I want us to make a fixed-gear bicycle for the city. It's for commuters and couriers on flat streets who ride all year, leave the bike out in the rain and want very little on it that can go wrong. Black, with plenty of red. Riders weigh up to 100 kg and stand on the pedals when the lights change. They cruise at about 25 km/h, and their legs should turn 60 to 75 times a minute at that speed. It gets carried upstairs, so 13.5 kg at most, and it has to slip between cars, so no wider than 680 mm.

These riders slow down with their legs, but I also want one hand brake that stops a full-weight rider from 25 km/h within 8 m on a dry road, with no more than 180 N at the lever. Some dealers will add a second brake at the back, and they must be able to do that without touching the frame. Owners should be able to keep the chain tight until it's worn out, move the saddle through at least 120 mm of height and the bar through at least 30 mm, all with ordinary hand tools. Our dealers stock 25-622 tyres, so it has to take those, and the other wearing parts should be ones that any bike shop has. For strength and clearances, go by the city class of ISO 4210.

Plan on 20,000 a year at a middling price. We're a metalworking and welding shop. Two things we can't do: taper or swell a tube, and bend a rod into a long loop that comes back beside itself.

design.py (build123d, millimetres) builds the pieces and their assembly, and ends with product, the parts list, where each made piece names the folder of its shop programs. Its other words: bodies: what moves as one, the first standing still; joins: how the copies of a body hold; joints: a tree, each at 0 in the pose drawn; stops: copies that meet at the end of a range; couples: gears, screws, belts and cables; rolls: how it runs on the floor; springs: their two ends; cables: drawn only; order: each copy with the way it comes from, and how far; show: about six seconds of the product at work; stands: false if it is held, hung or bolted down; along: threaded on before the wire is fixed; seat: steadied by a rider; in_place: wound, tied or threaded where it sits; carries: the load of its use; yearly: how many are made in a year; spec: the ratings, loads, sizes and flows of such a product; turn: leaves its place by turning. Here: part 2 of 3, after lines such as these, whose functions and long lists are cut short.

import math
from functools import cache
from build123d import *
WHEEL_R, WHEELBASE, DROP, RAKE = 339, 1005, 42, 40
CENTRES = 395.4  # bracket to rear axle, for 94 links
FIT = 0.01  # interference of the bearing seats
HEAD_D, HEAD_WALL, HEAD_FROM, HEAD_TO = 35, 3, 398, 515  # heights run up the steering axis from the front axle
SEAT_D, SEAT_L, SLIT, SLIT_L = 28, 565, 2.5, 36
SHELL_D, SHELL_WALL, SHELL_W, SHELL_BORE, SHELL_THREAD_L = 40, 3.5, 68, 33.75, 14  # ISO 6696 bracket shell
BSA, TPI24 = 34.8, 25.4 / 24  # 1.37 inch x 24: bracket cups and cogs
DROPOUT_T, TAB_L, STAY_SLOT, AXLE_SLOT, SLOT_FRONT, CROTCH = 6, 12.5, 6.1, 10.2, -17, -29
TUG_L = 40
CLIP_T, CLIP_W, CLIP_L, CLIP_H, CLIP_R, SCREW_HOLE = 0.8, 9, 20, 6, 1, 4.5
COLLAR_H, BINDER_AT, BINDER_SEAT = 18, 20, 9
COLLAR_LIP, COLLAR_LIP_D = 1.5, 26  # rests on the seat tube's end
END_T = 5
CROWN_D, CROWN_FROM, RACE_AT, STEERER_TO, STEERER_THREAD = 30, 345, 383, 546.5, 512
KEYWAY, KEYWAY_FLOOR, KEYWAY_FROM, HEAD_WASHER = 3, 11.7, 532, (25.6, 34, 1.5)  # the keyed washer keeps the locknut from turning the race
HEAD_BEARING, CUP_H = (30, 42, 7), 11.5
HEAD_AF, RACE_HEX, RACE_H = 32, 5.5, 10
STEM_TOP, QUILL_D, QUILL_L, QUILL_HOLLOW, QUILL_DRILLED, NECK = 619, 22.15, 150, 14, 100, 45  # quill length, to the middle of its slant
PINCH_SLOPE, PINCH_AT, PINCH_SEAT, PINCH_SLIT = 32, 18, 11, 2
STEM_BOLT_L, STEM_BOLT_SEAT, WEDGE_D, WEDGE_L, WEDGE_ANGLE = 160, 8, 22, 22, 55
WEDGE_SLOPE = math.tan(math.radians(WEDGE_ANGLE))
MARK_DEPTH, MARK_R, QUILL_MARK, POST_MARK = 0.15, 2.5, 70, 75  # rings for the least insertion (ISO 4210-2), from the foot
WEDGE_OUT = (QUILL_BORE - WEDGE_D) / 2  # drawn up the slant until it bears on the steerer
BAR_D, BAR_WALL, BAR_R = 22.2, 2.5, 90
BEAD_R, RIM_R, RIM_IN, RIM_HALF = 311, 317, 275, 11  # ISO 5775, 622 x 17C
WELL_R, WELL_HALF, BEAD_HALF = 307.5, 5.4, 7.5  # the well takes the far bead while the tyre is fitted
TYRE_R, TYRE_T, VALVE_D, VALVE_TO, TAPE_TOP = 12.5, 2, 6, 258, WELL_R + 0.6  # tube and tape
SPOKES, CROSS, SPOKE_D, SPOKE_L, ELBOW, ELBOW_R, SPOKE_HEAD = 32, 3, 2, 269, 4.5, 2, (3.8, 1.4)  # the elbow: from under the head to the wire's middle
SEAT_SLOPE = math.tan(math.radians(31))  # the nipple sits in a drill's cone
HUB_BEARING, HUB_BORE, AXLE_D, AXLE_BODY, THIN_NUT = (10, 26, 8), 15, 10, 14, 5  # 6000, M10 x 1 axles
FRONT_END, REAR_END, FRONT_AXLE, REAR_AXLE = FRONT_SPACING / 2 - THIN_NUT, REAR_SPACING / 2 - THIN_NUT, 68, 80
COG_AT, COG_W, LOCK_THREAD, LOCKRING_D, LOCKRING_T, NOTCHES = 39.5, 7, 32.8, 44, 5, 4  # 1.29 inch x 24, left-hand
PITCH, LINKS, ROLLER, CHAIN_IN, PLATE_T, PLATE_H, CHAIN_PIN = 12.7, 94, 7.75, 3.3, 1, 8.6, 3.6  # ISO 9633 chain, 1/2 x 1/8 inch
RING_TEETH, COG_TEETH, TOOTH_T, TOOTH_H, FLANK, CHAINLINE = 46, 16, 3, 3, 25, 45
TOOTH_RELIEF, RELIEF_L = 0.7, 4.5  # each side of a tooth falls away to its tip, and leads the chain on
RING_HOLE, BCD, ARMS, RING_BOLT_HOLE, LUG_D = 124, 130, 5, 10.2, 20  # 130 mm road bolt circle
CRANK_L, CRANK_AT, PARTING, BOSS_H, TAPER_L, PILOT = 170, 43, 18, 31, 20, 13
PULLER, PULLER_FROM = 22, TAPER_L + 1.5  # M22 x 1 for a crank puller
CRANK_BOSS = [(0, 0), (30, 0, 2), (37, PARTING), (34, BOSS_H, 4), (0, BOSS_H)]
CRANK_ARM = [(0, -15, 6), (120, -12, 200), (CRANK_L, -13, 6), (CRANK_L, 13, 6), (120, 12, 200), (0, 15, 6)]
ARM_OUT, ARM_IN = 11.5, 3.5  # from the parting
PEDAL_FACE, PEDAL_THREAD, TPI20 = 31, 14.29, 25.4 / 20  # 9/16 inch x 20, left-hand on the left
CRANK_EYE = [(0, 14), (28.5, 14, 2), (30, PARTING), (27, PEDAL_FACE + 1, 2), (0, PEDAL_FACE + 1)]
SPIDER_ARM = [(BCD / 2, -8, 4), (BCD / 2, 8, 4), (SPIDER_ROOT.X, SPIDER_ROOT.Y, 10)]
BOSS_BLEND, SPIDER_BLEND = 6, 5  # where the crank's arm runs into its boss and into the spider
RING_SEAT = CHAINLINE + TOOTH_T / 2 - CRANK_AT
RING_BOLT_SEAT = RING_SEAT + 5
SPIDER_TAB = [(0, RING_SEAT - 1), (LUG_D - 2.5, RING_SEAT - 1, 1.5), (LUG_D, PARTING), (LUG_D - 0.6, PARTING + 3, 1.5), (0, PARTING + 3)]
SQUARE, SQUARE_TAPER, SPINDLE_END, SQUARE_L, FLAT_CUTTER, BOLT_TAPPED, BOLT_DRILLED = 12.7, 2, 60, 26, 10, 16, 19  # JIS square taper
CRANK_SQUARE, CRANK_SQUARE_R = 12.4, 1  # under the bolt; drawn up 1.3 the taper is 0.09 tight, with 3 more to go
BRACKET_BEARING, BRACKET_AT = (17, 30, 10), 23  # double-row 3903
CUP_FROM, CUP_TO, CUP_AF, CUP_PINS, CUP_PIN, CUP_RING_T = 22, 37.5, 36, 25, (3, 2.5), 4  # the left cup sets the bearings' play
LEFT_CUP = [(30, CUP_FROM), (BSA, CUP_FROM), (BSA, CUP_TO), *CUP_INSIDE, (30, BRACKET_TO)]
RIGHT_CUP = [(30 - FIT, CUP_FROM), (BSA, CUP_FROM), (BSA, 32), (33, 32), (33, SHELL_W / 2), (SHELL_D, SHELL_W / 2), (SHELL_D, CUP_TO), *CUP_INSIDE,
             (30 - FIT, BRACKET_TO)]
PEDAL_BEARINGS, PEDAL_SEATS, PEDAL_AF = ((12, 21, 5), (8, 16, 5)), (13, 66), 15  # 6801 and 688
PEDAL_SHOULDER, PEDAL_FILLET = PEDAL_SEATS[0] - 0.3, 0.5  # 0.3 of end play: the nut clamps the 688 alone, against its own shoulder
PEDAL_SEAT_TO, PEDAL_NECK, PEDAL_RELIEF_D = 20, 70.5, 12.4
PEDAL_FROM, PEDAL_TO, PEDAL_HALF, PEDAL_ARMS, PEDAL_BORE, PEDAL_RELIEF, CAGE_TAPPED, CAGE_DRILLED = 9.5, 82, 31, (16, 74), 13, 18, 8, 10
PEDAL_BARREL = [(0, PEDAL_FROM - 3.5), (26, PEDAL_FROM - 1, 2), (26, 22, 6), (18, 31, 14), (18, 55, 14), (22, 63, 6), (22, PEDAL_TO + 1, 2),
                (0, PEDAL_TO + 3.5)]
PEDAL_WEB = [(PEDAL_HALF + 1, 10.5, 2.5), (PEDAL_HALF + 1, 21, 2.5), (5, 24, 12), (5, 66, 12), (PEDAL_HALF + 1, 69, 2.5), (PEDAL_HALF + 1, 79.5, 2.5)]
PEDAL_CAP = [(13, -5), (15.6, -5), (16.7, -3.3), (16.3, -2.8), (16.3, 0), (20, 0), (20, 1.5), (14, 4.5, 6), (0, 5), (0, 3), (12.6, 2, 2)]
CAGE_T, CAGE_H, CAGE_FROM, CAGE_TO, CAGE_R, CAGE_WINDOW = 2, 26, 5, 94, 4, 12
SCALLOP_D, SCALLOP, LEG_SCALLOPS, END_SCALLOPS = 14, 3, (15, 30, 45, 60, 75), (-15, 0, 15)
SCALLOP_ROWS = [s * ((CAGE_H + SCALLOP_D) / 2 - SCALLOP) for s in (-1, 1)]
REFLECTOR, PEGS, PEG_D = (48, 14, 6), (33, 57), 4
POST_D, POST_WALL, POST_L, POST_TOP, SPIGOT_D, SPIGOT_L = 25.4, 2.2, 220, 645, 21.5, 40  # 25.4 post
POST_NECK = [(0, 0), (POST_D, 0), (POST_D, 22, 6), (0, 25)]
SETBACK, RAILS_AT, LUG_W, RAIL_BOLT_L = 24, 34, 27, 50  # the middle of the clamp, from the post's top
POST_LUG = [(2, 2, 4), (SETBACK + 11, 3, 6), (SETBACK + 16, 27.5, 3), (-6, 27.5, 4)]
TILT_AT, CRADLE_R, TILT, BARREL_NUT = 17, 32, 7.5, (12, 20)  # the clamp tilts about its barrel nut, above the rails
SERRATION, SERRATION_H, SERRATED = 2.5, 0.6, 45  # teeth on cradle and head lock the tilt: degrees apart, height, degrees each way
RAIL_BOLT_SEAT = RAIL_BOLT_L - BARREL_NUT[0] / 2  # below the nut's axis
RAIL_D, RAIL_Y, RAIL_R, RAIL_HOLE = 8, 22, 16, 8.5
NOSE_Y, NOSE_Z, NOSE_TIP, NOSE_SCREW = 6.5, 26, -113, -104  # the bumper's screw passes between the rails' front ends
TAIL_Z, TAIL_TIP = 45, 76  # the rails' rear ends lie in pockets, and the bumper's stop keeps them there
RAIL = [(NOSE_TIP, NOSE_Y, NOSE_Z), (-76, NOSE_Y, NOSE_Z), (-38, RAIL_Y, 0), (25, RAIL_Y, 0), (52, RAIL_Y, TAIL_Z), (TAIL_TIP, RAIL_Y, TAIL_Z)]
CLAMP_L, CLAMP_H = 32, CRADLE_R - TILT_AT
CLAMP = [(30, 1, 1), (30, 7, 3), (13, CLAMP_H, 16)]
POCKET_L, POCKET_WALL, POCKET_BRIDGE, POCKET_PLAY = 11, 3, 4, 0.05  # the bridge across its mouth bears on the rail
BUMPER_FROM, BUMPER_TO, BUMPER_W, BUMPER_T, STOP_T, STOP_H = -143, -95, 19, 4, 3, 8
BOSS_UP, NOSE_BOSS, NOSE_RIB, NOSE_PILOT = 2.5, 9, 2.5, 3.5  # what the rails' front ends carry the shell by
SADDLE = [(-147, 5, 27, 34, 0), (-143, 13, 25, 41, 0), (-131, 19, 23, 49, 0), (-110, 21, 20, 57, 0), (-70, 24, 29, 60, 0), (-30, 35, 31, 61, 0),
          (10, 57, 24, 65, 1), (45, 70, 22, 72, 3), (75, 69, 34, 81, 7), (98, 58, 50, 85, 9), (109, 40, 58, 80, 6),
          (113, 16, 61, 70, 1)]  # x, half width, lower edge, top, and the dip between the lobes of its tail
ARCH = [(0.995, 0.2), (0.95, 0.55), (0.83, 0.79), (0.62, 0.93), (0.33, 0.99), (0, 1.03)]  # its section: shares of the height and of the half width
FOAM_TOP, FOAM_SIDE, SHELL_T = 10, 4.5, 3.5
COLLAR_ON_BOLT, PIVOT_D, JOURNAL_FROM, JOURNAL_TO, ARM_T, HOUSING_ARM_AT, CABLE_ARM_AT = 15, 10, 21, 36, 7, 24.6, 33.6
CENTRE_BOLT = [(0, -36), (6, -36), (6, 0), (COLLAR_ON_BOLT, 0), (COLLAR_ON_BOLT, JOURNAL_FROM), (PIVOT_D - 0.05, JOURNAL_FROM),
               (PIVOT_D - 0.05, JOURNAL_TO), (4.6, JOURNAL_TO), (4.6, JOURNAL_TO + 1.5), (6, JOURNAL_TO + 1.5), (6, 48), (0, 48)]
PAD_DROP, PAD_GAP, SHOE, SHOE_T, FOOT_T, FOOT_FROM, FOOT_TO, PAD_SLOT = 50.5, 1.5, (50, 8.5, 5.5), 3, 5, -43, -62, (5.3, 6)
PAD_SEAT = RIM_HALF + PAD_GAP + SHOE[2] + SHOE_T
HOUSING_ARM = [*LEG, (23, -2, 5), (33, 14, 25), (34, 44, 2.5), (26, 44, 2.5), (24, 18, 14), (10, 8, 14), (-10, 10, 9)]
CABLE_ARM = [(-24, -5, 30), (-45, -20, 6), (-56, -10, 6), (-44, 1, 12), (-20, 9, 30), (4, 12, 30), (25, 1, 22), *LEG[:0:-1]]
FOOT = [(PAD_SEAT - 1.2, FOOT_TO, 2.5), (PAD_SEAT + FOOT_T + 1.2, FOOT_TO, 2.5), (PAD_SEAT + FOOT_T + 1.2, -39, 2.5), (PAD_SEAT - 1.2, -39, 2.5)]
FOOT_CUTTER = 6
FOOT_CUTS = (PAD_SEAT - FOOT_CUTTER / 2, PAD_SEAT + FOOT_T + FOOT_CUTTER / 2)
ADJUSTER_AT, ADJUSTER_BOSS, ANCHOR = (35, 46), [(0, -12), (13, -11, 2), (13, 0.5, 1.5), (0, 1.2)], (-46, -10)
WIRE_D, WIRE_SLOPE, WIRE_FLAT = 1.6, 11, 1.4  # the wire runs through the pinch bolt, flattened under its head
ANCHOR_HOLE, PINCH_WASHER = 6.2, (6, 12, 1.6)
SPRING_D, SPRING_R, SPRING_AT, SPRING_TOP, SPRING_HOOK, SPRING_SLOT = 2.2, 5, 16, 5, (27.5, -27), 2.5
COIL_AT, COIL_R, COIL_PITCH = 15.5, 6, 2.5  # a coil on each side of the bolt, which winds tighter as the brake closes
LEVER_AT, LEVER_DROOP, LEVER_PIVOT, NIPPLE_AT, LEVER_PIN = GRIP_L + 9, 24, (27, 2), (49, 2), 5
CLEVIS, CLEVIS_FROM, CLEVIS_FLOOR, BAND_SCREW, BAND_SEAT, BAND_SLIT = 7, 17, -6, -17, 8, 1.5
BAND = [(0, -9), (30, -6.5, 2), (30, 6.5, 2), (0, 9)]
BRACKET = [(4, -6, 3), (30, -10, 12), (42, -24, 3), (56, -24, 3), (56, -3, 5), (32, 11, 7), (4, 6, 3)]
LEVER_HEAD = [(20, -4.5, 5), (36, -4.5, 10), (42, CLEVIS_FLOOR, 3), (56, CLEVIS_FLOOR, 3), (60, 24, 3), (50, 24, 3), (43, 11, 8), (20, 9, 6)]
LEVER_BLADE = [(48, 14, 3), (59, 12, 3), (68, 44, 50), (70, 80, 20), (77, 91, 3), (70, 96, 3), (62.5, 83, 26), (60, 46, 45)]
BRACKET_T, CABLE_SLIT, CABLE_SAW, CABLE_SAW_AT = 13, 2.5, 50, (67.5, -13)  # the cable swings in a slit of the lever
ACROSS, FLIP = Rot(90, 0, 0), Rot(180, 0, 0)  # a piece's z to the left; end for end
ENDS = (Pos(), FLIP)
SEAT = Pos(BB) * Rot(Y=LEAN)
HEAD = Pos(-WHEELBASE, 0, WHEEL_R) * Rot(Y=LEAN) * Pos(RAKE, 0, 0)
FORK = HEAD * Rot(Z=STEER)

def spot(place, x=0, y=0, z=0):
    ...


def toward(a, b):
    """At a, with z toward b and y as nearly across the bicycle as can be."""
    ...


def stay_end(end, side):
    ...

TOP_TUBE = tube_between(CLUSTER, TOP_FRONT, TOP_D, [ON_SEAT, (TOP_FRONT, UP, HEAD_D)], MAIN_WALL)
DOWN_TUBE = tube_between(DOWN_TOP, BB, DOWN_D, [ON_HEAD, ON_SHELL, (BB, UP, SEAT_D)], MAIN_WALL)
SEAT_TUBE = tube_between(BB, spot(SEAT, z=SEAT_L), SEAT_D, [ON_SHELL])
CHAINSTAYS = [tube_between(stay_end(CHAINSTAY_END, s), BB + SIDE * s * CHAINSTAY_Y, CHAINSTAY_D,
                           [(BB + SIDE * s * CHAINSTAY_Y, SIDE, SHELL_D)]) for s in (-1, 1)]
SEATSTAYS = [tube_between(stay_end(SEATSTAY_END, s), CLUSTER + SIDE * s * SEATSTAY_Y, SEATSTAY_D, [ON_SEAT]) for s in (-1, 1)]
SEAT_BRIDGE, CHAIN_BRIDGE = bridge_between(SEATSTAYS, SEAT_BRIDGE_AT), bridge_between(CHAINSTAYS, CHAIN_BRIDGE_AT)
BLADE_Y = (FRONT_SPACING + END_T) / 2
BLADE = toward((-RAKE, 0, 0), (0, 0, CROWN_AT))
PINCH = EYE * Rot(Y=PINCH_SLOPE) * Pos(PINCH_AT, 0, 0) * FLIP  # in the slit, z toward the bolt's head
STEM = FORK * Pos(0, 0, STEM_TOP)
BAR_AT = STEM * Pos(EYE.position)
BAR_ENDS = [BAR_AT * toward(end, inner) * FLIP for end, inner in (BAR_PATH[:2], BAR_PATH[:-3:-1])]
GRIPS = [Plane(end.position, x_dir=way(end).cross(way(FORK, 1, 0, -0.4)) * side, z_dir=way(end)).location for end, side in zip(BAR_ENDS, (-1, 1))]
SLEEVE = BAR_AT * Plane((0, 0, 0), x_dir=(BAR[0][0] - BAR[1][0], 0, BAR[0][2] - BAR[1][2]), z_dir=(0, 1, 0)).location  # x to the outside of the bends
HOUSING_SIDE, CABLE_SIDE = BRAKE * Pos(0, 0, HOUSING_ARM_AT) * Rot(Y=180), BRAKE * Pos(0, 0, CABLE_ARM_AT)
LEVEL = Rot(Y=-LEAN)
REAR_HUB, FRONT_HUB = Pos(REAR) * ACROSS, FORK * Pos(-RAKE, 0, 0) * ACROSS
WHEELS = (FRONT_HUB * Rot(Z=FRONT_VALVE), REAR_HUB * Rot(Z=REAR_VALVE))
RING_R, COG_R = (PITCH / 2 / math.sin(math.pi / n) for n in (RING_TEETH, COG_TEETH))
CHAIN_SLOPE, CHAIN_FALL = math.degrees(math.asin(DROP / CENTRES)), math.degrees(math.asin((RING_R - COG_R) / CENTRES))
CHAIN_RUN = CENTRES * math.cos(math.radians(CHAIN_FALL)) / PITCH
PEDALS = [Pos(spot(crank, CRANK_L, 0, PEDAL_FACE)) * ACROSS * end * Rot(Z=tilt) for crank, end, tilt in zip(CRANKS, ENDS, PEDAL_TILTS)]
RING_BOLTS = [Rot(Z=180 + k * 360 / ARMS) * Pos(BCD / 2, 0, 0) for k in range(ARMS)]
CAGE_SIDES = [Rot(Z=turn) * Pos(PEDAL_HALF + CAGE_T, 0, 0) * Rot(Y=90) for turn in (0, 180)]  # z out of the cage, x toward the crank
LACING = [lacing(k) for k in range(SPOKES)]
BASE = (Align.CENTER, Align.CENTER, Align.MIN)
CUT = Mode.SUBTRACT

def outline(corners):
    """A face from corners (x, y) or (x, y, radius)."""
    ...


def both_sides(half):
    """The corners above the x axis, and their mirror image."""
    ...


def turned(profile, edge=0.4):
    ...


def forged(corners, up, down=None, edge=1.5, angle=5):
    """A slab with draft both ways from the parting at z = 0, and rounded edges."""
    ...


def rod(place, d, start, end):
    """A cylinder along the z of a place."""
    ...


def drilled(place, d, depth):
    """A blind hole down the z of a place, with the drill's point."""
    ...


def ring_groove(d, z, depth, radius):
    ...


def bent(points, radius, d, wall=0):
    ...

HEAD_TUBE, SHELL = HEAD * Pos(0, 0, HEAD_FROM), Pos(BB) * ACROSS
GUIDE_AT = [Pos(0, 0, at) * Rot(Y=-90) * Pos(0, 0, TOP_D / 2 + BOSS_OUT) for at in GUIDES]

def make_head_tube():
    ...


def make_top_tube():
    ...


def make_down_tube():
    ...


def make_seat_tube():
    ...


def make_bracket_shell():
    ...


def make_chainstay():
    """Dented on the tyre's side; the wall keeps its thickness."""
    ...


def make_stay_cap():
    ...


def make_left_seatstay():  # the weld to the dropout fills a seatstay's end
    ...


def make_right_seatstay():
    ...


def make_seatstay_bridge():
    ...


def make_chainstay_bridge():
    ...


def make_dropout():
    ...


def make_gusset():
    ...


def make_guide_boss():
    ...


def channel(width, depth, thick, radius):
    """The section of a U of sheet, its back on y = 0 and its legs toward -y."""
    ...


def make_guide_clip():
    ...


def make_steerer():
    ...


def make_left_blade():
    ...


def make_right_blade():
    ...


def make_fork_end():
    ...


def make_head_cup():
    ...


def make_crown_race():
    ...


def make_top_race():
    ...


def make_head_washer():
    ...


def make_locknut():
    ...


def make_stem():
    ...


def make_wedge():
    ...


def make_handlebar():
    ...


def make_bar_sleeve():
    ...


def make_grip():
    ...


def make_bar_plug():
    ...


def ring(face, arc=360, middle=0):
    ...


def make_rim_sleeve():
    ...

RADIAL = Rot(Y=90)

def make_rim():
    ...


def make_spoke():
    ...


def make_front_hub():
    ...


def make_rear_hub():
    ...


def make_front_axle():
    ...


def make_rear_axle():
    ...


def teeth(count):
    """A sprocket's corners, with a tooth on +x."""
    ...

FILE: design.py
def relieved(radius, back):
    """The section of a sprocket's rim, from its back round the tips to its front."""
    tip = 2 * (radius + TOOTH_H)
    return [(tip - 2 * RELIEF_L, back), (tip, back + TOOTH_RELIEF), (tip + 1, back + TOOTH_RELIEF), (tip + 1, back + TOOTH_T - TOOTH_RELIEF),
            (tip, back + TOOTH_T - TOOTH_RELIEF), (tip - 2 * RELIEF_L, back + TOOTH_T)]


RING_BLANK = [(0, 0), *relieved(RING_R, 0), (0, TOOTH_T)]

COG_BLANK = [(BSA, 0), (42, 0), (42, COG_W - TOOTH_T, 0.5), *relieved(COG_R, COG_W - TOOTH_T), (BSA, COG_W)]


def chainring_window():
    with BuildSketch() as sketch:
        Circle(RING_HOLE / 2)
        with Locations(*RING_BOLTS):
            Circle(LUG_D / 2, mode=CUT)
        fillet(sketch.vertices().filter_by(lambda v: abs(v.Y) > 1 and abs(Vector(v).length - RING_HOLE / 2) < 0.01), 4)
    return sketch.face()


def chainring_outline():
    with BuildSketch() as sketch:
        add(outline(teeth(RING_TEETH)))
        add(chainring_window(), mode=CUT)
        with Locations(*RING_BOLTS):
            Circle(RING_BOLT_HOLE / 2, mode=CUT)
    return sketch.face()


def make_chainring():
    with BuildPart() as part:
        extrude(chainring_outline(), amount=TOOTH_T, dir=(0, 0, 1))
        add(turned(RING_BLANK, 0), mode=Mode.INTERSECT)
    return part.part


def make_cog():
    with BuildPart() as part:
        extrude(outline(teeth(COG_TEETH)), amount=COG_W)
        add(turned(COG_BLANK, 0), mode=Mode.INTERSECT)
    return part.part


def lockring_outline():
    with BuildSketch() as sketch:
        Circle(LOCKRING_D / 2)
        with PolarLocations(LOCKRING_D / 2, NOTCHES):
            RectangleRounded(4, 7, 1, mode=CUT)  # for a hook spanner
    return sketch.face()


def notched_ring(bore, thick):
    with BuildPart() as part:
        extrude(lockring_outline(), amount=thick)
        Hole(bore / 2)
    return part.part


def make_lockring():
    return notched_ring(LOCK_THREAD, LOCKRING_T)


def make_cup_ring():
    return notched_ring(BSA, CUP_RING_T)


def crank_forging(spider):
    with BuildPart() as part:
        add(Pos(0, 0, PARTING) * forged(CRANK_ARM, ARM_OUT, ARM_IN, edge=3.5, angle=8))
        if spider:
            star = [(*tuple(spot(bolt, x - BCD / 2, y))[:2], r) for bolt in RING_BOLTS for x, y, r in SPIDER_ARM]
            add(Pos(0, 0, PARTING) * forged(star, 2.5, 5))
            fillet(part.edges(Select.NEW), SPIDER_BLEND)
            add([bolt * turned(SPIDER_TAB, 0) for bolt in RING_BOLTS])
        add(turned(CRANK_BOSS, 0))
        fillet(part.edges(Select.NEW), BOSS_BLEND)
        add(Pos(CRANK_L, 0, 0) * turned(CRANK_EYE, 0))
        add(Pos(0, 0, PARTING - 10) * toward((48, 0, 0), (49, 0, 0)) * turned([(0, -0.1), (16, 0, 7.9), (16, 98, 7.9), (0, 98.1)], 0),
            mode=CUT)  # the flute in its back
    return part.part


def taper_socket():
    """The spindle bears on its four flats; the corners stand clear."""
    mouth = CRANK_SQUARE + 2 * TAPER_L * math.tan(math.radians(SQUARE_TAPER))
    with BuildPart() as part:
        with BuildSketch():
            Rectangle(mouth, mouth)
        extrude(amount=TAPER_L, taper=SQUARE_TAPER)
        fillet(part.edges().group_by(Axis.Z)[1], CRANK_SQUARE_R)
    return part.part


def crank(spider):
    with BuildPart() as part:
        add(crank_forging(spider))
        add([rod(Pos(), PULLER, PULLER_FROM, BOSS_H + 1), rod(Pos(), PULLER - 1, TAPER_L, BOSS_H), rod(Pos(), PILOT, 0, TAPER_L)], mode=CUT)
        add(taper_socket(), mode=CUT)
        with Locations((CRANK_L, 0, PEDAL_FACE)):
            Cylinder(20, 2, align=BASE, mode=CUT)
            Hole(PEDAL_THREAD / 2, PEDAL_FACE)
        if spider:
            add([rod(bolt, LUG_D + 2, 0, RING_SEAT) for bolt in RING_BOLTS], mode=CUT)
            with Locations(*[bolt * Pos(0, 0, BOSS_H) for bolt in RING_BOLTS]):
                CounterBoreHole(RING_BOLT_HOLE / 2, 6.5, BOSS_H - RING_BOLT_SEAT, BOSS_H)
    return part.part


def make_left_crank():
    return crank(False)


def make_right_crank():
    return crank(True)


def spindle_profile(seat):
    return both_sides([(20, BRACKET_AT), (seat, BRACKET_AT), (seat, SPINDLE_END - SQUARE_L), (16.6, SPINDLE_END - SQUARE_L + 1), (16.6, SPINDLE_END),
                       (0, SPINDLE_END)])


def make_spindle():
    with BuildPart() as part:
        add(turned(spindle_profile(BRACKET_BEARING[0] + FIT)))
        for end in ENDS:
            tip = end * Pos(0, 0, SPINDLE_END)
            flats = [tip * Rot(Z=turn) * Pos(SQUARE / 2, 0, 0) * Rot(Y=-SQUARE_TAPER) for turn in (0, 90, 180, 270)]
            with Locations(*[flat * Pos(FLAT_CUTTER / 2, 0, FLAT_CUTTER / 2 - SQUARE_L) * ACROSS for flat in flats]):
                Cylinder(FLAT_CUTTER / 2, 20, mode=CUT)
                Box(FLAT_CUTTER, SQUARE_L, 20, align=(Align.CENTER, Align.MIN, Align.CENTER), mode=CUT)
            add([rod(tip, 8, -BOLT_TAPPED, 0), drilled(tip, 7, BOLT_DRILLED)], mode=CUT)  # M8 x 1
    return part.part


def with_flats(profile, across, start, end, edge=0.4):
    with BuildPart() as part:
        add(turned(profile, edge))
        with Locations((across, 0, start), (-across, 0, start)):
            Box(across, 2 * across, end - start, align=BASE, mode=CUT)
    return part.part

def make_right_cup():
    return with_flats(RIGHT_CUP, CUP_AF, SHELL_W / 2, CUP_TO + 1)


def make_left_cup():
    with BuildPart() as part:
        add(turned(LEFT_CUP))
        with Locations((-CUP_PINS / 2, 0, CUP_TO), (CUP_PINS / 2, 0, CUP_TO)):
            Hole(CUP_PIN[0] / 2, CUP_PIN[1])  # for a pin spanner
    return part.part


def pedal_axle_profile(stock=0):
    """stock: what the grinder takes off both bearing seats."""
    inner, outer = PEDAL_BEARINGS[0][0] + FIT + stock, PEDAL_BEARINGS[1][0] + stock
    return [(0, -12), (PEDAL_THREAD, -12), (PEDAL_THREAD, -2), (PEDAL_RELIEF_D, -2, 0.9), (PEDAL_RELIEF_D, 0, 0.9), (18, 0), (18, 8), (14.6, 8, 1),
            (14.6, PEDAL_SHOULDER), (inner, PEDAL_SHOULDER, PEDAL_FILLET), (inner, PEDAL_SEAT_TO), (10.4, PEDAL_SEATS[1] - 4),
            (10.4, PEDAL_SEATS[1]), (outer, PEDAL_SEATS[1]), (outer, PEDAL_NECK), (4.6, PEDAL_NECK), (4.6, PEDAL_NECK + 1.5), (6, PEDAL_NECK + 1.5),
            (6, 79), (0, 79)]


def make_pedal_axle():  # hardened, and ground on its seats
    return with_flats(pedal_axle_profile(), PEDAL_AF, -1, 9, 0.3)

def pedal_forging():
    with BuildPart() as part:
        add(turned(PEDAL_BARREL, 0))
        add(ACROSS * forged(PEDAL_WEB + [(-x, z, r) for x, z, r in PEDAL_WEB[::-1]], 6))
    return part.part


def make_pedal_body():
    (_, inner, width), (_, outer, _) = PEDAL_BEARINGS
    with BuildPart() as part:
        add(pedal_forging())
        with Locations((0, 0, PEDAL_FROM)):
            Box(2 * PEDAL_HALF, 30, PEDAL_TO - PEDAL_FROM, align=BASE, mode=Mode.INTERSECT)
        add([rod(Pos(), PEDAL_BORE, 0, PEDAL_TO), rod(Pos(), inner - FIT, 0, PEDAL_SEATS[0] + width),
             rod(Pos(), PEDAL_RELIEF, 0, PEDAL_SEATS[0] + width + 1), rod(Pos(), outer - FIT, PEDAL_SEATS[1], PEDAL_TO)], mode=CUT)
        for place in [side * Pos(-z, 0, -CAGE_T) for side in CAGE_SIDES for z in PEDAL_ARMS]:
            add([rod(place, 4, -CAGE_TAPPED, 0), drilled(place, 3.3, CAGE_DRILLED)], mode=CUT)  # M4
    return part.part


def make_pedal_cage():
    with BuildPart() as part:
        extrude(Pos(0, 0, CAGE_TO) * (Plane.XZ * channel(2 * (PEDAL_HALF + CAGE_T), CAGE_TO - CAGE_FROM, CAGE_T, CAGE_R)), amount=CAGE_H / 2,
                both=True)
        with BuildSketch(Plane.YZ):
            with Locations(*[(y, z) for y in SCALLOP_ROWS for z in LEG_SCALLOPS]):
                Circle(SCALLOP_D / 2)
            with Locations(*[(0, z) for z in PEDAL_ARMS]):
                Circle(SCREW_HOLE / 2)
            with Locations(*[(0, z) for z in PEGS]):
                Circle(PEG_D / 2)
        extrude(amount=2 * PEDAL_HALF, both=True, mode=CUT)
        with BuildSketch():
            Circle(CAGE_WINDOW / 2)
            with Locations(*[(x, y) for x in END_SCALLOPS for y in SCALLOP_ROWS]):
                Circle(SCALLOP_D / 2)
        extrude(amount=CAGE_TO, mode=CUT)
    return part.part


def make_pedal_cap():
    return turned(PEDAL_CAP, 0)


# ---------------------------------------------------------------- seat
POST_TUBE = [(POST_D - 2 * POST_WALL, -POST_L), (POST_D, -POST_L), (POST_D, 0), (SPIGOT_D, 0), (SPIGOT_D, -SPIGOT_L - 3),
             (POST_D - 2 * POST_WALL, -SPIGOT_L - 3)]


def make_seat_post():
    with BuildPart() as part:
        add(turned(POST_TUBE, 0))
        add(ring_groove(POST_D, POST_MARK - POST_L, MARK_DEPTH, MARK_R), mode=CUT)
    return part.part


def serrations():
    """The corners of the teeth, under the tilt's axis."""
    count = round(SERRATED / SERRATION)
    return [tuple(Vector(0, -CRADLE_R + k % 2 * SERRATION_H).rotate(Axis.Z, k * SERRATION / 2))[:2] for k in range(-2 * count, 2 * count + 1)]


def serrated(close):
    """All that lies over the teeth, or under them, up to y = close."""
    corners = serrations()
    return outline([*corners, (corners[-1][0], close), (corners[0][0], close)])


SPIGOT = [(0, -SPIGOT_L), (SPIGOT_D + 0.04, -SPIGOT_L), (SPIGOT_D + 0.04, 0), (POST_D, 0), (POST_D, 1), (0, 1)]  # knurled
RAIL_BOLT = LEVEL * Pos(SETBACK, 0, RAILS_AT + TILT_AT)  # on the nut's axis


def post_head_forging():
    with BuildPart() as part:
        add(turned(POST_NECK, 0))
        add(LEVEL * ACROSS * forged(POST_LUG, LUG_W / 2, edge=2.5))
    return part.part


def make_post_head():
    with BuildPart() as part:
        add(post_head_forging())
        add(turned(SPIGOT))
        extrude(RAIL_BOLT * ACROSS * serrated(0), amount=LUG_W, both=True, mode=CUT)
        add([rod(RAIL_BOLT, RAIL_HOLE, -RAIL_BOLT_L, 0), rod(RAIL_BOLT, 14, -RAIL_BOLT_L, -RAIL_BOLT_SEAT)], mode=CUT)
    return part.part


def clamp_section():
    with BuildSketch() as sketch:
        add(outline(CLAMP + [(-y, z, r) for y, z, r in CLAMP[::-1]]))
        with Locations((-RAIL_Y, 0), (RAIL_Y, 0)):
            Circle(RAIL_D / 2 + 0.03, mode=CUT)  # room for the plating
    return sketch.face()


def tilt_slot(radius):
    return round(2 * radius * math.tan(math.radians(TILT)))


def slotted_clamp(radius):
    with BuildPart() as part:
        extrude(Plane.YZ * clamp_section(), amount=CLAMP_L / 2, both=True)
        with BuildSketch():
            SlotCenterToCenter(tilt_slot(radius), RAIL_HOLE)
        extrude(amount=CLAMP_H, mode=CUT)
    return part.part


def make_rail_clamp():
    with BuildPart() as part:
        add(slotted_clamp(TILT_AT))
        add(rod(Pos(0, 0, TILT_AT) * ACROSS, BARREL_NUT[0], -CLAMP_L, CLAMP_L), mode=CUT)
    return part.part


CRADLE_AXIS = Pos(0, 0, -TILT_AT) * ACROSS * Rot(Z=180)


def make_cradle():
    with BuildPart() as part:
        add(slotted_clamp(CRADLE_R))
        extrude(CRADLE_AXIS * serrated(-CRADLE_R - 5), amount=CLAMP_L, both=True, mode=CUT)
    return part.part


def rail_path(side):
    return [(x, side * y, z) for x, y, z in RAIL]


def make_left_rail():
    return bent(rail_path(-1), RAIL_R, RAIL_D)


def make_right_rail():
    return bent(rail_path(1), RAIL_R, RAIL_D)


@cache
def dome(side=0, top=0):
    """The saddle's outer form, or what lies so far inside it; it runs on below the lower edge."""
    first, last, sections = SADDLE[0][0], SADDLE[-1][0], []
    for x, half, low, high, dip in SADDLE:
        x, half, high = x + side * (1 - 2 * (x - first) / (last - first)), max(half - side, half / 3), high - top
        low = min(low, high) - 12 - top
        arch = [Vector(x, half * y, low + (high - low) * z - dip * (abs(y) < 0.5)) for z, y in both_sides(ARCH)]
        sections.append(Wire([Edge.make_spline(arch, parameters=list(range(len(arch)))), Edge.make_line(arch[-1], arch[0])]))
    return Solid.make_loft(sections)


@cache
def under_saddle():
    """All that lies under the saddle's lower edge."""
    edge = [(SADDLE[0][0] - 40, SADDLE[0][2])] + [(x, low) for x, _, low, *_ in SADDLE[2:-2]] + [(SADDLE[-1][0] + 40, SADDLE[-1][2] + 20)]
    with BuildPart() as part:
        with BuildSketch(Plane.XZ):
            with BuildLine():
                Spline(*edge)
                Polyline(edge[-1], (edge[-1][0], -40), (edge[0][0], -40), edge[0])
            make_face()
        extrude(amount=120, both=True)
    return part.part


def make_saddle_pad():  # skinned foam, with no cover
    with BuildPart() as part:
        add(dome())
        add(under_saddle(), mode=CUT)
        add(dome(FOAM_SIDE, FOAM_TOP), mode=CUT)
    return part.part


POCKETS = [Pos(TAIL_TIP - POCKET_L, side * RAIL_Y, TAIL_Z - RAIL_D / 2 - POCKET_PLAY) for side in (-1, 1)]  # at the front edge of its floor
NOSE = Pos(NOSE_SCREW, 0, NOSE_Z)
BUMPER_AT = Pos(0, 0, NOSE_Z - RAIL_D / 2)


def pocket_windows():
    """The pockets are open to the top, so that the mould needs no slides."""
    with BuildPart() as part:
        with BuildSketch(*POCKETS):
            Rectangle(POCKET_L, RAIL_D + 2 * POCKET_PLAY, align=(Align.MIN, Align.CENTER))
        extrude(amount=30, taper=-3)
    return part.part


@cache
def saddle_room():
    """The hollow under the shell, round the two pockets in its tail and the boss and rib in its nose."""
    with BuildPart() as part:
        add(dome(FOAM_SIDE + SHELL_T, FOAM_TOP + SHELL_T))
        with BuildSketch(*[pocket * Pos(-POCKET_BRIDGE, 0, -POCKET_WALL) for pocket in POCKETS]):
            RectangleRounded(POCKET_BRIDGE + POCKET_L + POCKET_WALL, RAIL_D + 2 * POCKET_WALL, 1.5, align=(Align.MIN, Align.CENTER))
        extrude(amount=30, taper=-2, mode=CUT)
        half, top = RAIL_D / 2 + POCKET_PLAY, RAIL_D + POCKET_PLAY
        with BuildSketch(*[pocket * Plane.YZ.location for pocket in POCKETS]):
            add(outline([(-half - 0.2, -POCKET_WALL), (half + 0.2, -POCKET_WALL), (half, top, 3.9), (-half, top, 3.9)]))
        extrude(amount=-2 * POCKET_BRIDGE)
        add(pocket_windows(), mode=CUT)
        with BuildSketch(Plane(NOSE).offset(BOSS_UP)):
            Circle(NOSE_BOSS / 2)
            Rectangle(NOSE_RIB, 2 * BUMPER_W)
        extrude(amount=20, taper=-0.6, mode=CUT)
        add([rod(NOSE * Pos(0, y, 0) * RADIAL, RAIL_D, -NOSE_BOSS, NOSE_BOSS) for y in (-NOSE_Y, NOSE_Y)])
        add(NOSE * turned([(0, 0), (NOSE_PILOT + 0.2, 0), (NOSE_PILOT - 0.1, 16), (0, 16)], 0))
    return part.part


def make_nose_bumper():
    with BuildPart() as part:
        with BuildSketch():
            with Locations(((BUMPER_FROM + BUMPER_TO) / 2, 0)):
                SlotOverall(BUMPER_TO - BUMPER_FROM, BUMPER_W)
        extrude(amount=-BUMPER_T, taper=1)
        fillet(part.edges().group_by(Axis.Z)[0], 1.5)
        with BuildSketch():
            with Locations((NOSE_TIP - STOP_T / 2, 0)):
                RectangleRounded(STOP_T, BUMPER_W - 2, 0.8)
        extrude(amount=STOP_H, taper=1)
        add(Pos(NOSE_SCREW, 0, 0) * turned([(0, -BUMPER_T), (4.7, -BUMPER_T), (4.5, 0), (0, 0)], 0), mode=CUT)
    return part.part


def make_saddle_shell():
    with BuildPart() as part:
        add(dome(FOAM_SIDE, FOAM_TOP))
        add(under_saddle(), mode=CUT)
        add([saddle_room(), pocket_windows()], mode=CUT)
    return part.part


# ---------------------------------------------------------------- brake
def make_centre_bolt():
    with BuildPart() as part:
        add(turned(CENTRE_BOLT))
        with Locations((0, SPRING_TOP - SPRING_D / 2, SPRING_AT)):
            Box(20, 10, SPRING_SLOT, align=(Align.CENTER, Align.MIN, Align.CENTER), mode=CUT)
    return part.part


ADJUSTER = Pos(*ADJUSTER_AT) * Rot(Z=WIRE_SLOPE) * Rot(X=-90)
PINCH_BOLT = CABLE_SIDE * Pos(*ANCHOR, -ARM_T / 2 - PINCH_WASHER[2] - WIRE_FLAT) * Rot(Z=-WIRE_SLOPE) * FLIP  # y down the wire
PAD_BOLT = Pos(PAD_SEAT, -PAD_DROP, 0) * Rot(Y=90)  # z outward, x along the rim


def arm_forging(housing):
    with BuildPart() as part:
        add(forged(HOUSING_ARM if housing else CABLE_ARM, ARM_T / 2))
        add(forged(FOOT, 7, edge=1.2, angle=4))
        if housing:
            add(ADJUSTER * turned(ADJUSTER_BOSS, 0))
    return part.part


def brake_arm(housing):
    with BuildPart() as part:
        add(arm_forging(housing))
        with BuildSketch():
            with Locations(*[(x, FOOT_FROM) for x in FOOT_CUTS]):
                Rectangle(FOOT_CUTTER, 30, align=(Align.CENTER, Align.MAX))
            Circle(PIVOT_D / 2)
            with Locations(SPRING_HOOK):
                Circle(SPRING_SLOT / 2)
        extrude(amount=10, both=True, mode=CUT)
        with BuildSketch(PAD_BOLT):
            SlotCenterToCenter(PAD_SLOT[1], PAD_SLOT[0], rotation=90)
        extrude(amount=FOOT_T, mode=CUT)
        if housing:
            add([rod(ADJUSTER, 14, 0, 3), rod(ADJUSTER, 6, -14, 0)], mode=CUT)  # M6
        else:
            with Locations(ANCHOR):
                Hole(ANCHOR_HOLE / 2, ARM_T)
    return part.part


def make_housing_arm():
    return brake_arm(True)


def make_cable_arm():
    return brake_arm(False)


SPRING_LEG = Vector(SPRING_HOOK) - Vector(COIL_AT, SPRING_TOP - COIL_R)
COIL_WRAP = 360 + math.degrees(math.atan2(-SPRING_LEG.Y, SPRING_LEG.X) + math.asin(COIL_R / SPRING_LEG.length))
COIL_RISE = COIL_PITCH * COIL_WRAP / 360
SPRING_TIPS = [Vector(*SPRING_HOOK, CABLE_ARM_AT + 3), Vector(-SPRING_HOOK[0], SPRING_HOOK[1], HOUSING_ARM_AT + 3)]


def make_brake_spring():
    coil = Pos(COIL_AT, SPRING_TOP - COIL_R) * Rot(Z=90) * Helix(COIL_PITCH, COIL_RISE, COIL_R, lefthand=True)
    coils = [Pos(0, 0, SPRING_AT) * Rot(Y=turn) * coil for turn in (0, 180)]
    with BuildPart() as part:
        with BuildLine() as path:
            add(coils)
            Line(coils[0] @ 0, coils[1] @ 0)
            for coil, tip in zip(coils, SPRING_TIPS):
                FilletPolyline(coil @ 1, (tip.X, tip.Y, (coil @ 1).Z), tip, radius=SPRING_R)
        with BuildSketch(Plane(path.wire() @ 0)):
            Circle(SPRING_D / 2)
        sweep(path=path.wire(), is_frenet=True)
    return part.part


BARREL_AT = Pos(NIPPLE_AT[0], BRACKET[2][1] + 1.5, 0) * ACROSS  # z toward the middle of the bar


def lever_bracket_forging():
    with BuildPart() as part:
        add(ACROSS * turned(BAND, 0))
        add(forged(BRACKET, BRACKET_T / 2))
        add(Pos(BAND_SCREW, 0, 0) * turned([(0, -9), (11, -9, 1.5), (12.5, 0), (11, 9, 1.5), (0, 9)], 0))
    return part.part


def make_lever_bracket():
    with BuildPart() as part:
        add(lever_bracket_forging())
        add(rod(ACROSS, BAR_D, -12, 12), mode=CUT)
        with BuildSketch(Plane.XZ.offset(-CLEVIS_FLOOR)):
            with Locations((CLEVIS_FROM, 0)):
                SlotOverall(50, CLEVIS, align=(Align.MIN, Align.CENTER))
        extrude(amount=-20, mode=CUT)
        with Locations((BAND_SCREW, 0, 0)):
            Box(16, 20, BAND_SLIT, mode=CUT)
        screw = Pos(BAND_SCREW, 0, 0)
        add([rod(screw, 10, BAND_SEAT, 16), rod(screw, 5.5, 0, 16), rod(screw, 5, -10, 0)], mode=CUT)  # M5
        add([rod(BARREL_AT, 16, 0, 3), rod(BARREL_AT, 6, -12, 0), rod(BARREL_AT, 5, -20, 0)], mode=CUT)  # M6
        with Locations(LEVER_PIVOT):
            Hole(LEVER_PIN / 2 + 0.1, BRACKET_T)
    return part.part


def lever_forging():
    with BuildPart() as part:
        add(forged(LEVER_HEAD, 3, edge=1))
        add(forged(LEVER_BLADE, 6, edge=2))
    return part.part


def make_brake_lever():
    with BuildPart() as part:
        add(lever_forging())
        with Locations(LEVER_PIVOT):
            Hole(LEVER_PIN / 2 + 0.05, CLEVIS)
        with Locations(NIPPLE_AT):
            Hole(3.5, CLEVIS)  # for the cable's 7 mm barrel nipple
            Box(12, CABLE_SLIT, CLEVIS, align=(Align.MIN, Align.CENTER, Align.MIN), mode=CUT)  # the cable's way in
        with Locations(CABLE_SAW_AT):
            Cylinder(CABLE_SAW / 2, CABLE_SLIT, mode=CUT)
    return part.part


# ---------------------------------------------------------------- bought parts
def with_socket(profile, key, top, depth):
    with BuildPart() as part:
        add(turned(profile, 0))
        with BuildSketch(Plane.XY.offset(top)):
            RegularPolygon(key / 2, 6, major_radius=False)
        extrude(amount=-depth, mode=CUT)
    return part.part


def make_cap_screw(d, length):
    head, key = {3: (5.5, 2.5), 5: (8.5, 4), 6: (10, 5), 8: (13, 6)}[d]
    return with_socket([(0, -length), (0.8 * d, -length), (d, 0.1 * d - length), (d, 0), (head, 0), (head, 0.9 * d), (head - 0.2 * d, d), (0, d)],
                       key, d, d / 2)


def make_button_screw(d, length):
    return with_socket([(0, -length), (0.8 * d, -length), (d, 0.1 * d - length), (d, 0), (1.9 * d, 0), (1.9 * d, 0.1 * d),
                        (1.4 * d, 0.55 * d, 0.5 * d), (0, 0.55 * d)], 0.6 * d, 0.55 * d, 0.33 * d)

def make_tapping_screw(d, length):
    with BuildPart() as part:
        add(turned([(0, -length), (0.2 * d, -length), (d, 0.8 * d - length), (d, 0), (1.9 * d, 0), (1.9 * d, 0.45 * d), (1.2 * d, 0.8 * d),
                    (0, 0.8 * d)], 0))
        with Locations(*[Pos(0, 0, 0.8 * d) * Rot(Z=turn) for turn in (0, 90)]):
            Box(d, 0.2 * d, d, mode=CUT)
    return part.part


def make_nut(d, across, height, crown=()):
    """crown: the round part over or under the hexagon."""
    with BuildPart() as part:
        with BuildSketch():
            RegularPolygon(across / 2, 6, major_radius=False)
        extrude(amount=height)
        add(turned([(0, 0), (across - 0.2, 0), (1.2 * across, 0.06 * across), (1.2 * across, height - 0.06 * across), (across - 0.2, height),
                    (0, height)], 0), mode=Mode.INTERSECT)
        add(rod(Pos(), d, 0, height), mode=CUT)
        if crown:
            add(turned(crown, 0))
    return part.part


def make_pinch_bolt():
    with BuildPart() as part:
        add(make_nut(6, 10, 3.5, [(0, -18), (5, -18), (6, -17.5), (6, 3.5), (0, 3.5)]))
        add(rod(Pos(0, 0, -1) * ACROSS, 2, -4, 4), mode=CUT)  # for the wire
    return part.part


def make_washer(bore, outside, thick):
    return turned([(bore, 0), (outside, 0), (outside, thick), (bore, thick)], 0)


def make_inner_ring(bore, outside, width):
    land = bore + 0.32 * (outside - bore)
    return turned([(bore, 0), (land, 0), (land, width), (bore, width)], 0.2)


def make_outer_ring(bore, outside, width):
    seal, land = bore + 0.32 * (outside - bore) + 0.2, outside - 0.25 * (outside - bore)
    return turned([(seal, 0.3), (land, 0.3), (land, 0), (outside, 0), (outside, width), (land, width), (land, width - 0.3), (seal, width - 0.3)], 0.3)


def make_nipple():
    with BuildPart() as part:
        add(turned([(SPOKE_D, -13), (4, -13), (4, 0), (6, SEAT_SLOPE), (6, 1.6), (4, 2.8), (SPOKE_D, 2.8)], 0))
        with BuildSketch(Plane.XY.offset(-13)):
            Circle(3)
            Rectangle(3.25, 3.25, mode=CUT)
        extrude(amount=4.5, mode=CUT)
    return part.part

def make_tyre():
    middle = WHEEL_R - TYRE_R
    with BuildSketch() as sketch:
        with Locations((middle, 0)):
            Circle(TYRE_R)
        split(bisect_by=Plane.YZ.offset(RIM_R + 1.5))
        add(outline(both_sides([(BEAD_R, 9), (BEAD_R + 0.5, 9.5), (314.4, 9.5), (314.9, 8.4), (RIM_R, 8.4), (RIM_R + 2, 9.9)])))
        with Locations((middle, 0)):
            Circle(TYRE_R - TYRE_T, mode=CUT)
            with PolarLocations(TYRE_R, 4, -45, 120):
                RegularPolygon(0.6, 4, mode=CUT)  # tread
        with Locations((RIM_R - 2, 0)):
            Rectangle(10, 15, mode=CUT)
    return ring(sketch.face())


def make_inner_tube():
    with BuildPart() as part:
        Torus(WHEEL_R - TYRE_R, TYRE_R - TYRE_T)
        Torus(WHEEL_R - TYRE_R, TYRE_R - TYRE_T - 0.8, mode=CUT)
        add(rod(RADIAL, VALVE_D, RIM_R - 3, RIM_R + 2), mode=CUT)
    return part.part


def make_valve():
    return turned([(2, VALVE_TO - 6), (5, VALVE_TO - 6), (5, VALVE_TO), (VALVE_D, VALVE_TO), (VALVE_D, TAPE_TOP), (10, TAPE_TOP), (10, TAPE_TOP + 2),
                   (VALVE_D, TAPE_TOP + 3), (VALVE_D, RIM_R), (2, RIM_R)], 0)


def make_valve_cap():
    return turned([(0, VALVE_TO - 12), (4.5, VALVE_TO - 12), (7.5, VALVE_TO - 5), (7.5, VALVE_TO), (5, VALVE_TO), (5, VALVE_TO - 6),
                   (0, VALVE_TO - 6)], 0)


def make_rim_tape():
    """It lines the well from one bead seat to the other, on 0.03 of adhesive."""
    top = [(BEAD_R, BEAD_HALF - 0.7), (TAPE_TOP, WELL_HALF - 0.35)]
    with BuildPart() as part:
        add(ring(outline(both_sides([*top[::-1], (BEAD_R, BEAD_HALF - 0.03), (WELL_R + 0.03, WELL_HALF - 0.02)]))))
        add(rod(RADIAL, VALVE_D + 0.5, RIM_IN, RIM_R), mode=CUT)
    return part.part


def make_chain():
    wrap, pins = COG_TEETH * (0.5 - CHAIN_FALL / 180), []
    upper, lower = (Vector(0, s).rotate(Axis.Z, -s * CHAIN_FALL) for s in (1, -1))
    for s in range(LINKS):  # clockwise from the top of the ring
        if s < CHAIN_RUN:
            pins.append(upper * RING_R + upper.rotate(Axis.Z, -90) * s * PITCH)
        elif s < CHAIN_RUN + wrap:
            pins.append(Vector(CENTRES, 0) + upper.rotate(Axis.Z, (CHAIN_RUN - s) * 360 / COG_TEETH) * COG_R)
        elif s < 2 * CHAIN_RUN + wrap:
            pins.append(Vector(CENTRES, 0) + lower * COG_R + lower.rotate(Axis.Z, -90) * (s - CHAIN_RUN - wrap) * PITCH)
        else:
            pins.append(upper.rotate(Axis.Z, (LINKS - s) * 360 / RING_TEETH) * RING_R)
    links = []
    for inside, joint, length in ((CHAIN_IN, ROLLER, CHAIN_IN), (CHAIN_IN + 2 * PLATE_T, CHAIN_PIN, CHAIN_IN + 4 * PLATE_T + 1.6)):
        with BuildPart() as link:
            with BuildSketch(Plane.XY.offset(inside / 2), Plane.XY.offset(-inside / 2 - PLATE_T)):
                Rectangle(PITCH, 6)
                with GridLocations(PITCH, 0, 2, 1):
                    Circle(PLATE_H / 2)
            extrude(amount=PLATE_T)
            with GridLocations(PITCH, 0, 2, 1):
                Cylinder(joint / 2, length)
                if joint == ROLLER:
                    Hole(CHAIN_PIN / 2 + 0.08)
        links.append(link.solid())
    return Compound([Pos((p + q) / 2) * Rot(Z=math.degrees(math.atan2(q.Y - p.Y, q.X - p.X))) * links[k % 2]
                     for k, (p, q) in enumerate(zip(pins, pins[1:] + pins[:1]))])


def make_crank_bolt():
    return with_socket([(0, -15), (8, -15), (8, 0), (19, 0), (19, 2), (13, 2), (13, 9), (12, 9.5), (0, 9.5)], 8, 9.5, 6)


def make_ring_bolt():
    return with_socket([(0, -7), (8, -7), (8, 0), (12.4, 0), (12.4, 1.5), (11, 2.2), (0, 2.2)], 5, 2.2, 5)


def make_ring_nut():
    return turned([(8, -7), (10, -7), (10, 0), (12.4, 0), (12.4, 1.2), (8, 1.2)], 0)


def make_reflector():
    length, width, thick = REFLECTOR
    with BuildPart() as part:
        with BuildSketch():
            RectangleRounded(length, width, 2.5)
        extrude(amount=thick - 1)
        with GridLocations(PEGS[1] - PEGS[0], 0, 2, 1):
            add(turned([(0, -7), (PEG_D - 1, -7), (PEG_D + 0.6, -CAGE_T), (PEG_D - 0.1, -CAGE_T), (PEG_D - 0.1, 0), (0, 0)], 0))
            Box(1.2, 2 * PEG_D, 7, align=(Align.CENTER, Align.CENTER, Align.MAX), mode=CUT)
    return part.part


def make_reflector_lens():
    length, width, thick = REFLECTOR
    with BuildPart() as part:
        with BuildSketch(Plane.XY.offset(thick - 1)):
            RectangleRounded(length - 3, width - 3, 1.5)
        extrude(amount=1)
    return part.part


def make_brake_pad():
    with BuildPart() as part:
        with BuildSketch(Plane.XY.offset(-SHOE_T)):
            SlotOverall(*SHOE[:2])
        extrude(amount=-SHOE[2])
        with BuildSketch(Plane.XY.offset(-SHOE_T)):
            SlotOverall(SHOE[0] + 2, SHOE[1] + 2)
        extrude(amount=SHOE_T)
    return part.part


def make_pad_stud():
    return rod(Pos(), 5, 0, FOOT_T + 8)


def make_barrel_nut():
    d, length = BARREL_NUT
    with BuildPart() as part:
        add(ACROSS * turned(both_sides([(d, length / 2), (0, length / 2)]), 0.5))
        Hole(4, d)  # M8
        with Locations((0, -length / 2, 0)):
            Box(1.5, 3, d, mode=CUT)
    return part.part


def make_rivet():
    """As set, its tip rolled over."""
    return turned([(0, -12), (3.5, -12), (3.5, -14), (7.5, -14, 0.5), (7.5, -BRACKET_T), (LEVER_PIN, -BRACKET_T), (LEVER_PIN, 0), (9, 0), (9, 0.4),
                   (5, 1.5, 8), (0, 1.5)], 0)


def make_adjuster():
    return turned([(2.2, -10), (6, -10), (6, 0), (10.5, 0), (10.5, 4), (8, 5), (7.5, 16), (5.1, 16), (5.1, 8), (2.2, 8)], 0)


NYLOC = {5: (5, 8, 4.7, [(5, 4.7), (7.5, 4.7), (6.4, 6.2), (5, 6.2)]), 6: (6, 10, 5.2, [(6, 5.2), (9.4, 5.2), (8, 7), (6, 7)])}

if __name__ == "__main__":
    chainstay, stay_cap, dropout, boss, clip = make_chainstay(), make_stay_cap(), make_dropout(), make_guide_boss(), make_guide_clip()
    fork_end, head_cup = make_fork_end(), make_head_cup()
    grip, plug, rim, spoke, nipple, cog, lockring = make_grip(), make_bar_plug(), make_rim(), make_spoke(), make_nipple(), make_cog(), make_lockring()
    tyre, tube, valve, valve_cap, tape = make_tyre(), make_inner_tube(), make_valve(), make_valve_cap(), make_rim_tape()
    pedal_body, cage, pedal_cap = make_pedal_body(), make_pedal_cage(), make_pedal_cap()
    reflector, lens = make_reflector(), make_reflector_lens()
    small_screw, nut_5, nut_6, washer_5 = make_button_screw(4, 8), make_nut(*NYLOC[5]), make_nut(*NYLOC[6]), make_washer(5.3, 10, 1)
    axle_nut = make_nut(AXLE_D, 15, 10, [(AXLE_D, 0), (21.8, 0), (21.8, 1.5), (14, 3.5), (AXLE_D, 3.5)])
    guides = [TOP_TUBE["place"] * guide for guide in GUIDE_AT]
    cups = [HEAD * Pos(0, 0, HEAD_FROM) * FLIP, HEAD * Pos(0, 0, HEAD_TO)]
    head_bearings = [cup * Pos(0, 0, CUP_H - HEAD_BEARING[2]) for cup in cups]
    hub_ends = [hub * end * Pos(0, 0, at) for hub, at in ((FRONT_HUB, FRONT_END), (REAR_HUB, REAR_END)) for end in ENDS]
    hub_bearings = [end * Pos(0, 0, -HUB_BEARING[2]) for end in hub_ends]
    bracket_bearings = [SHELL * end * Pos(0, 0, BRACKET_AT) for end in ENDS]
    reflectors = [pedal * side * Pos(-sum(PEGS) / 2, 0, 0) for pedal in PEDALS for side in CAGE_SIDES]
    shoes = [arm * PAD_BOLT for arm in (CABLE_SIDE, HOUSING_SIDE)]
    collar = SEAT * Pos(0, 0, SEAT_L + COLLAR_LIP - COLLAR_H / 2)
    assembly = Compound(children=[
        SHELL * make_bracket_shell(),  # Bracket shell-1
        SEAT_TUBE["place"] * make_seat_tube(),  # Seat tube-1
        DOWN_TUBE["place"] * make_down_tube(),  # Down tube-1
        TOP_TUBE["place"] * make_top_tube(),  # Top tube-1
        HEAD_TUBE * make_head_tube(),  # Head tube-1
        DOWN_TUBE["place"] * make_gusset(),  # Gusset-1
        *[side["place"] * Rot(Z=turn) * chainstay for side, turn in zip(CHAINSTAYS, (0, 180))],  # Chainstay
        SEATSTAYS[0]["place"] * make_left_seatstay(),  # Left seatstay-1
        SEATSTAYS[1]["place"] * make_right_seatstay(),  # Right seatstay-1
        SEAT_BRIDGE["place"] * make_seatstay_bridge(),  # Seatstay bridge-1
        CHAIN_BRIDGE["place"] * make_chainstay_bridge(),  # Chainstay bridge-1
        *[Pos(stay_end((0, 0), side)) * ACROSS * dropout for side in (-1, 1)],  # Dropout
        *[side["place"] * Rot(Z=turn) * stay_cap for side in CHAINSTAYS for turn in (0, 180)],  # Stay cap
        *[Pos(stay_end((-AXLE_D / 2 - TUG_L, 0), side)) * Rot(Y=-90) * make_cap_screw(3, TUG_L) for side in (-1, 1)],  # Tension screw
        *[guide * boss for guide in guides],  # Guide boss
        *[guide * Pos(0, 0, CLIP_T) * Rot(Z=90) * clip for guide in guides],  # Guide clip
        *[guide * Pos(0, 0, CLIP_T) * small_screw for guide in guides],  # Button screw
        FORK * make_steerer(),  # Steerer-1
        FORK * BLADE * make_left_blade(),  # Left blade-1
        FORK * BLADE * make_right_blade(),  # Right blade-1
        *[FORK * BLADE * Rot(Z=turn) * Pos(0, -BLADE_Y, 0) * fork_end for turn in (0, 180)],  # Fork end
        FORK * Pos(0, 0, RACE_AT) * make_crown_race(),  # Crown race-1
        *[cup * head_cup for cup in cups],  # Head cup
        *[place * make_outer_ring(*HEAD_BEARING) for place in head_bearings],  # Head bearing outer
        *[place * make_inner_ring(*HEAD_BEARING) for place in head_bearings],  # Head bearing inner
        FORK * Pos(0, 0, HEAD_TO + CUP_H) * make_top_race(),  # Top race-1
        FORK * Pos(0, 0, HEAD_TO + CUP_H + RACE_H) * make_head_washer(),  # Head washer-1
        FORK * Pos(0, 0, HEAD_TO + CUP_H + RACE_H + HEAD_WASHER[2]) * make_locknut(),  # Head locknut-1
        STEM * make_stem(),  # Stem-1
        STEM * Pos(WEDGE_OUT, 0, WEDGE_OUT * WEDGE_SLOPE - QUILL_L) * make_wedge(),  # Wedge-1
        STEM * Pos(WEDGE_OUT, 0, -STEM_BOLT_SEAT) * make_cap_screw(8, STEM_BOLT_L),  # Stem bolt-1
        STEM * PINCH * Pos(0, 0, PINCH_SEAT) * make_cap_screw(6, 25),  # Bar bolt-1
        BAR_AT * make_handlebar(),  # Handlebar-1
        *[SLEEVE * Rot(Z=turn) * make_bar_sleeve() for turn in (180, 0)],  # Bar sleeve
        *[end * grip for end in GRIPS],  # Grip
        *[end * plug for end in BAR_ENDS],  # Bar plug
        WHEELS[0] * make_front_hub(),  # Front hub-1
        WHEELS[1] * make_rear_hub(),  # Rear hub-1
        FRONT_HUB * make_front_axle(),  # Front axle-1
        REAR_HUB * make_rear_axle(),  # Rear axle-1
        *[place * make_outer_ring(*HUB_BEARING) for place in hub_bearings],  # Hub bearing outer
        *[place * make_inner_ring(*HUB_BEARING) for place in hub_bearings],  # Hub bearing inner
        *[end * make_nut(AXLE_D, 16, THIN_NUT) for end in hub_ends],  # Spacer nut
        *[end * Pos(0, 0, THIN_NUT + plate) * axle_nut for end, plate in zip(hub_ends, (END_T, END_T, DROPOUT_T, DROPOUT_T))],  # Axle nut
        *[wheel * rim for wheel in WHEELS],  # Rim
        *[wheel * make_rim_sleeve() for wheel in WHEELS],  # Rim sleeve
        *[wheel * place * spoke for wheel in WHEELS for _, place, _ in LACING],  # Spoke
        *[wheel * place * nipple for wheel in WHEELS for _, _, place in LACING],  # Nipple
        *[wheel * tape for wheel in WHEELS],  # Rim tape
        *[wheel * tube for wheel in WHEELS],  # Inner tube
        *[wheel * RADIAL * valve for wheel in WHEELS],  # Valve
        *[wheel * RADIAL * valve_cap for wheel in WHEELS],  # Valve cap
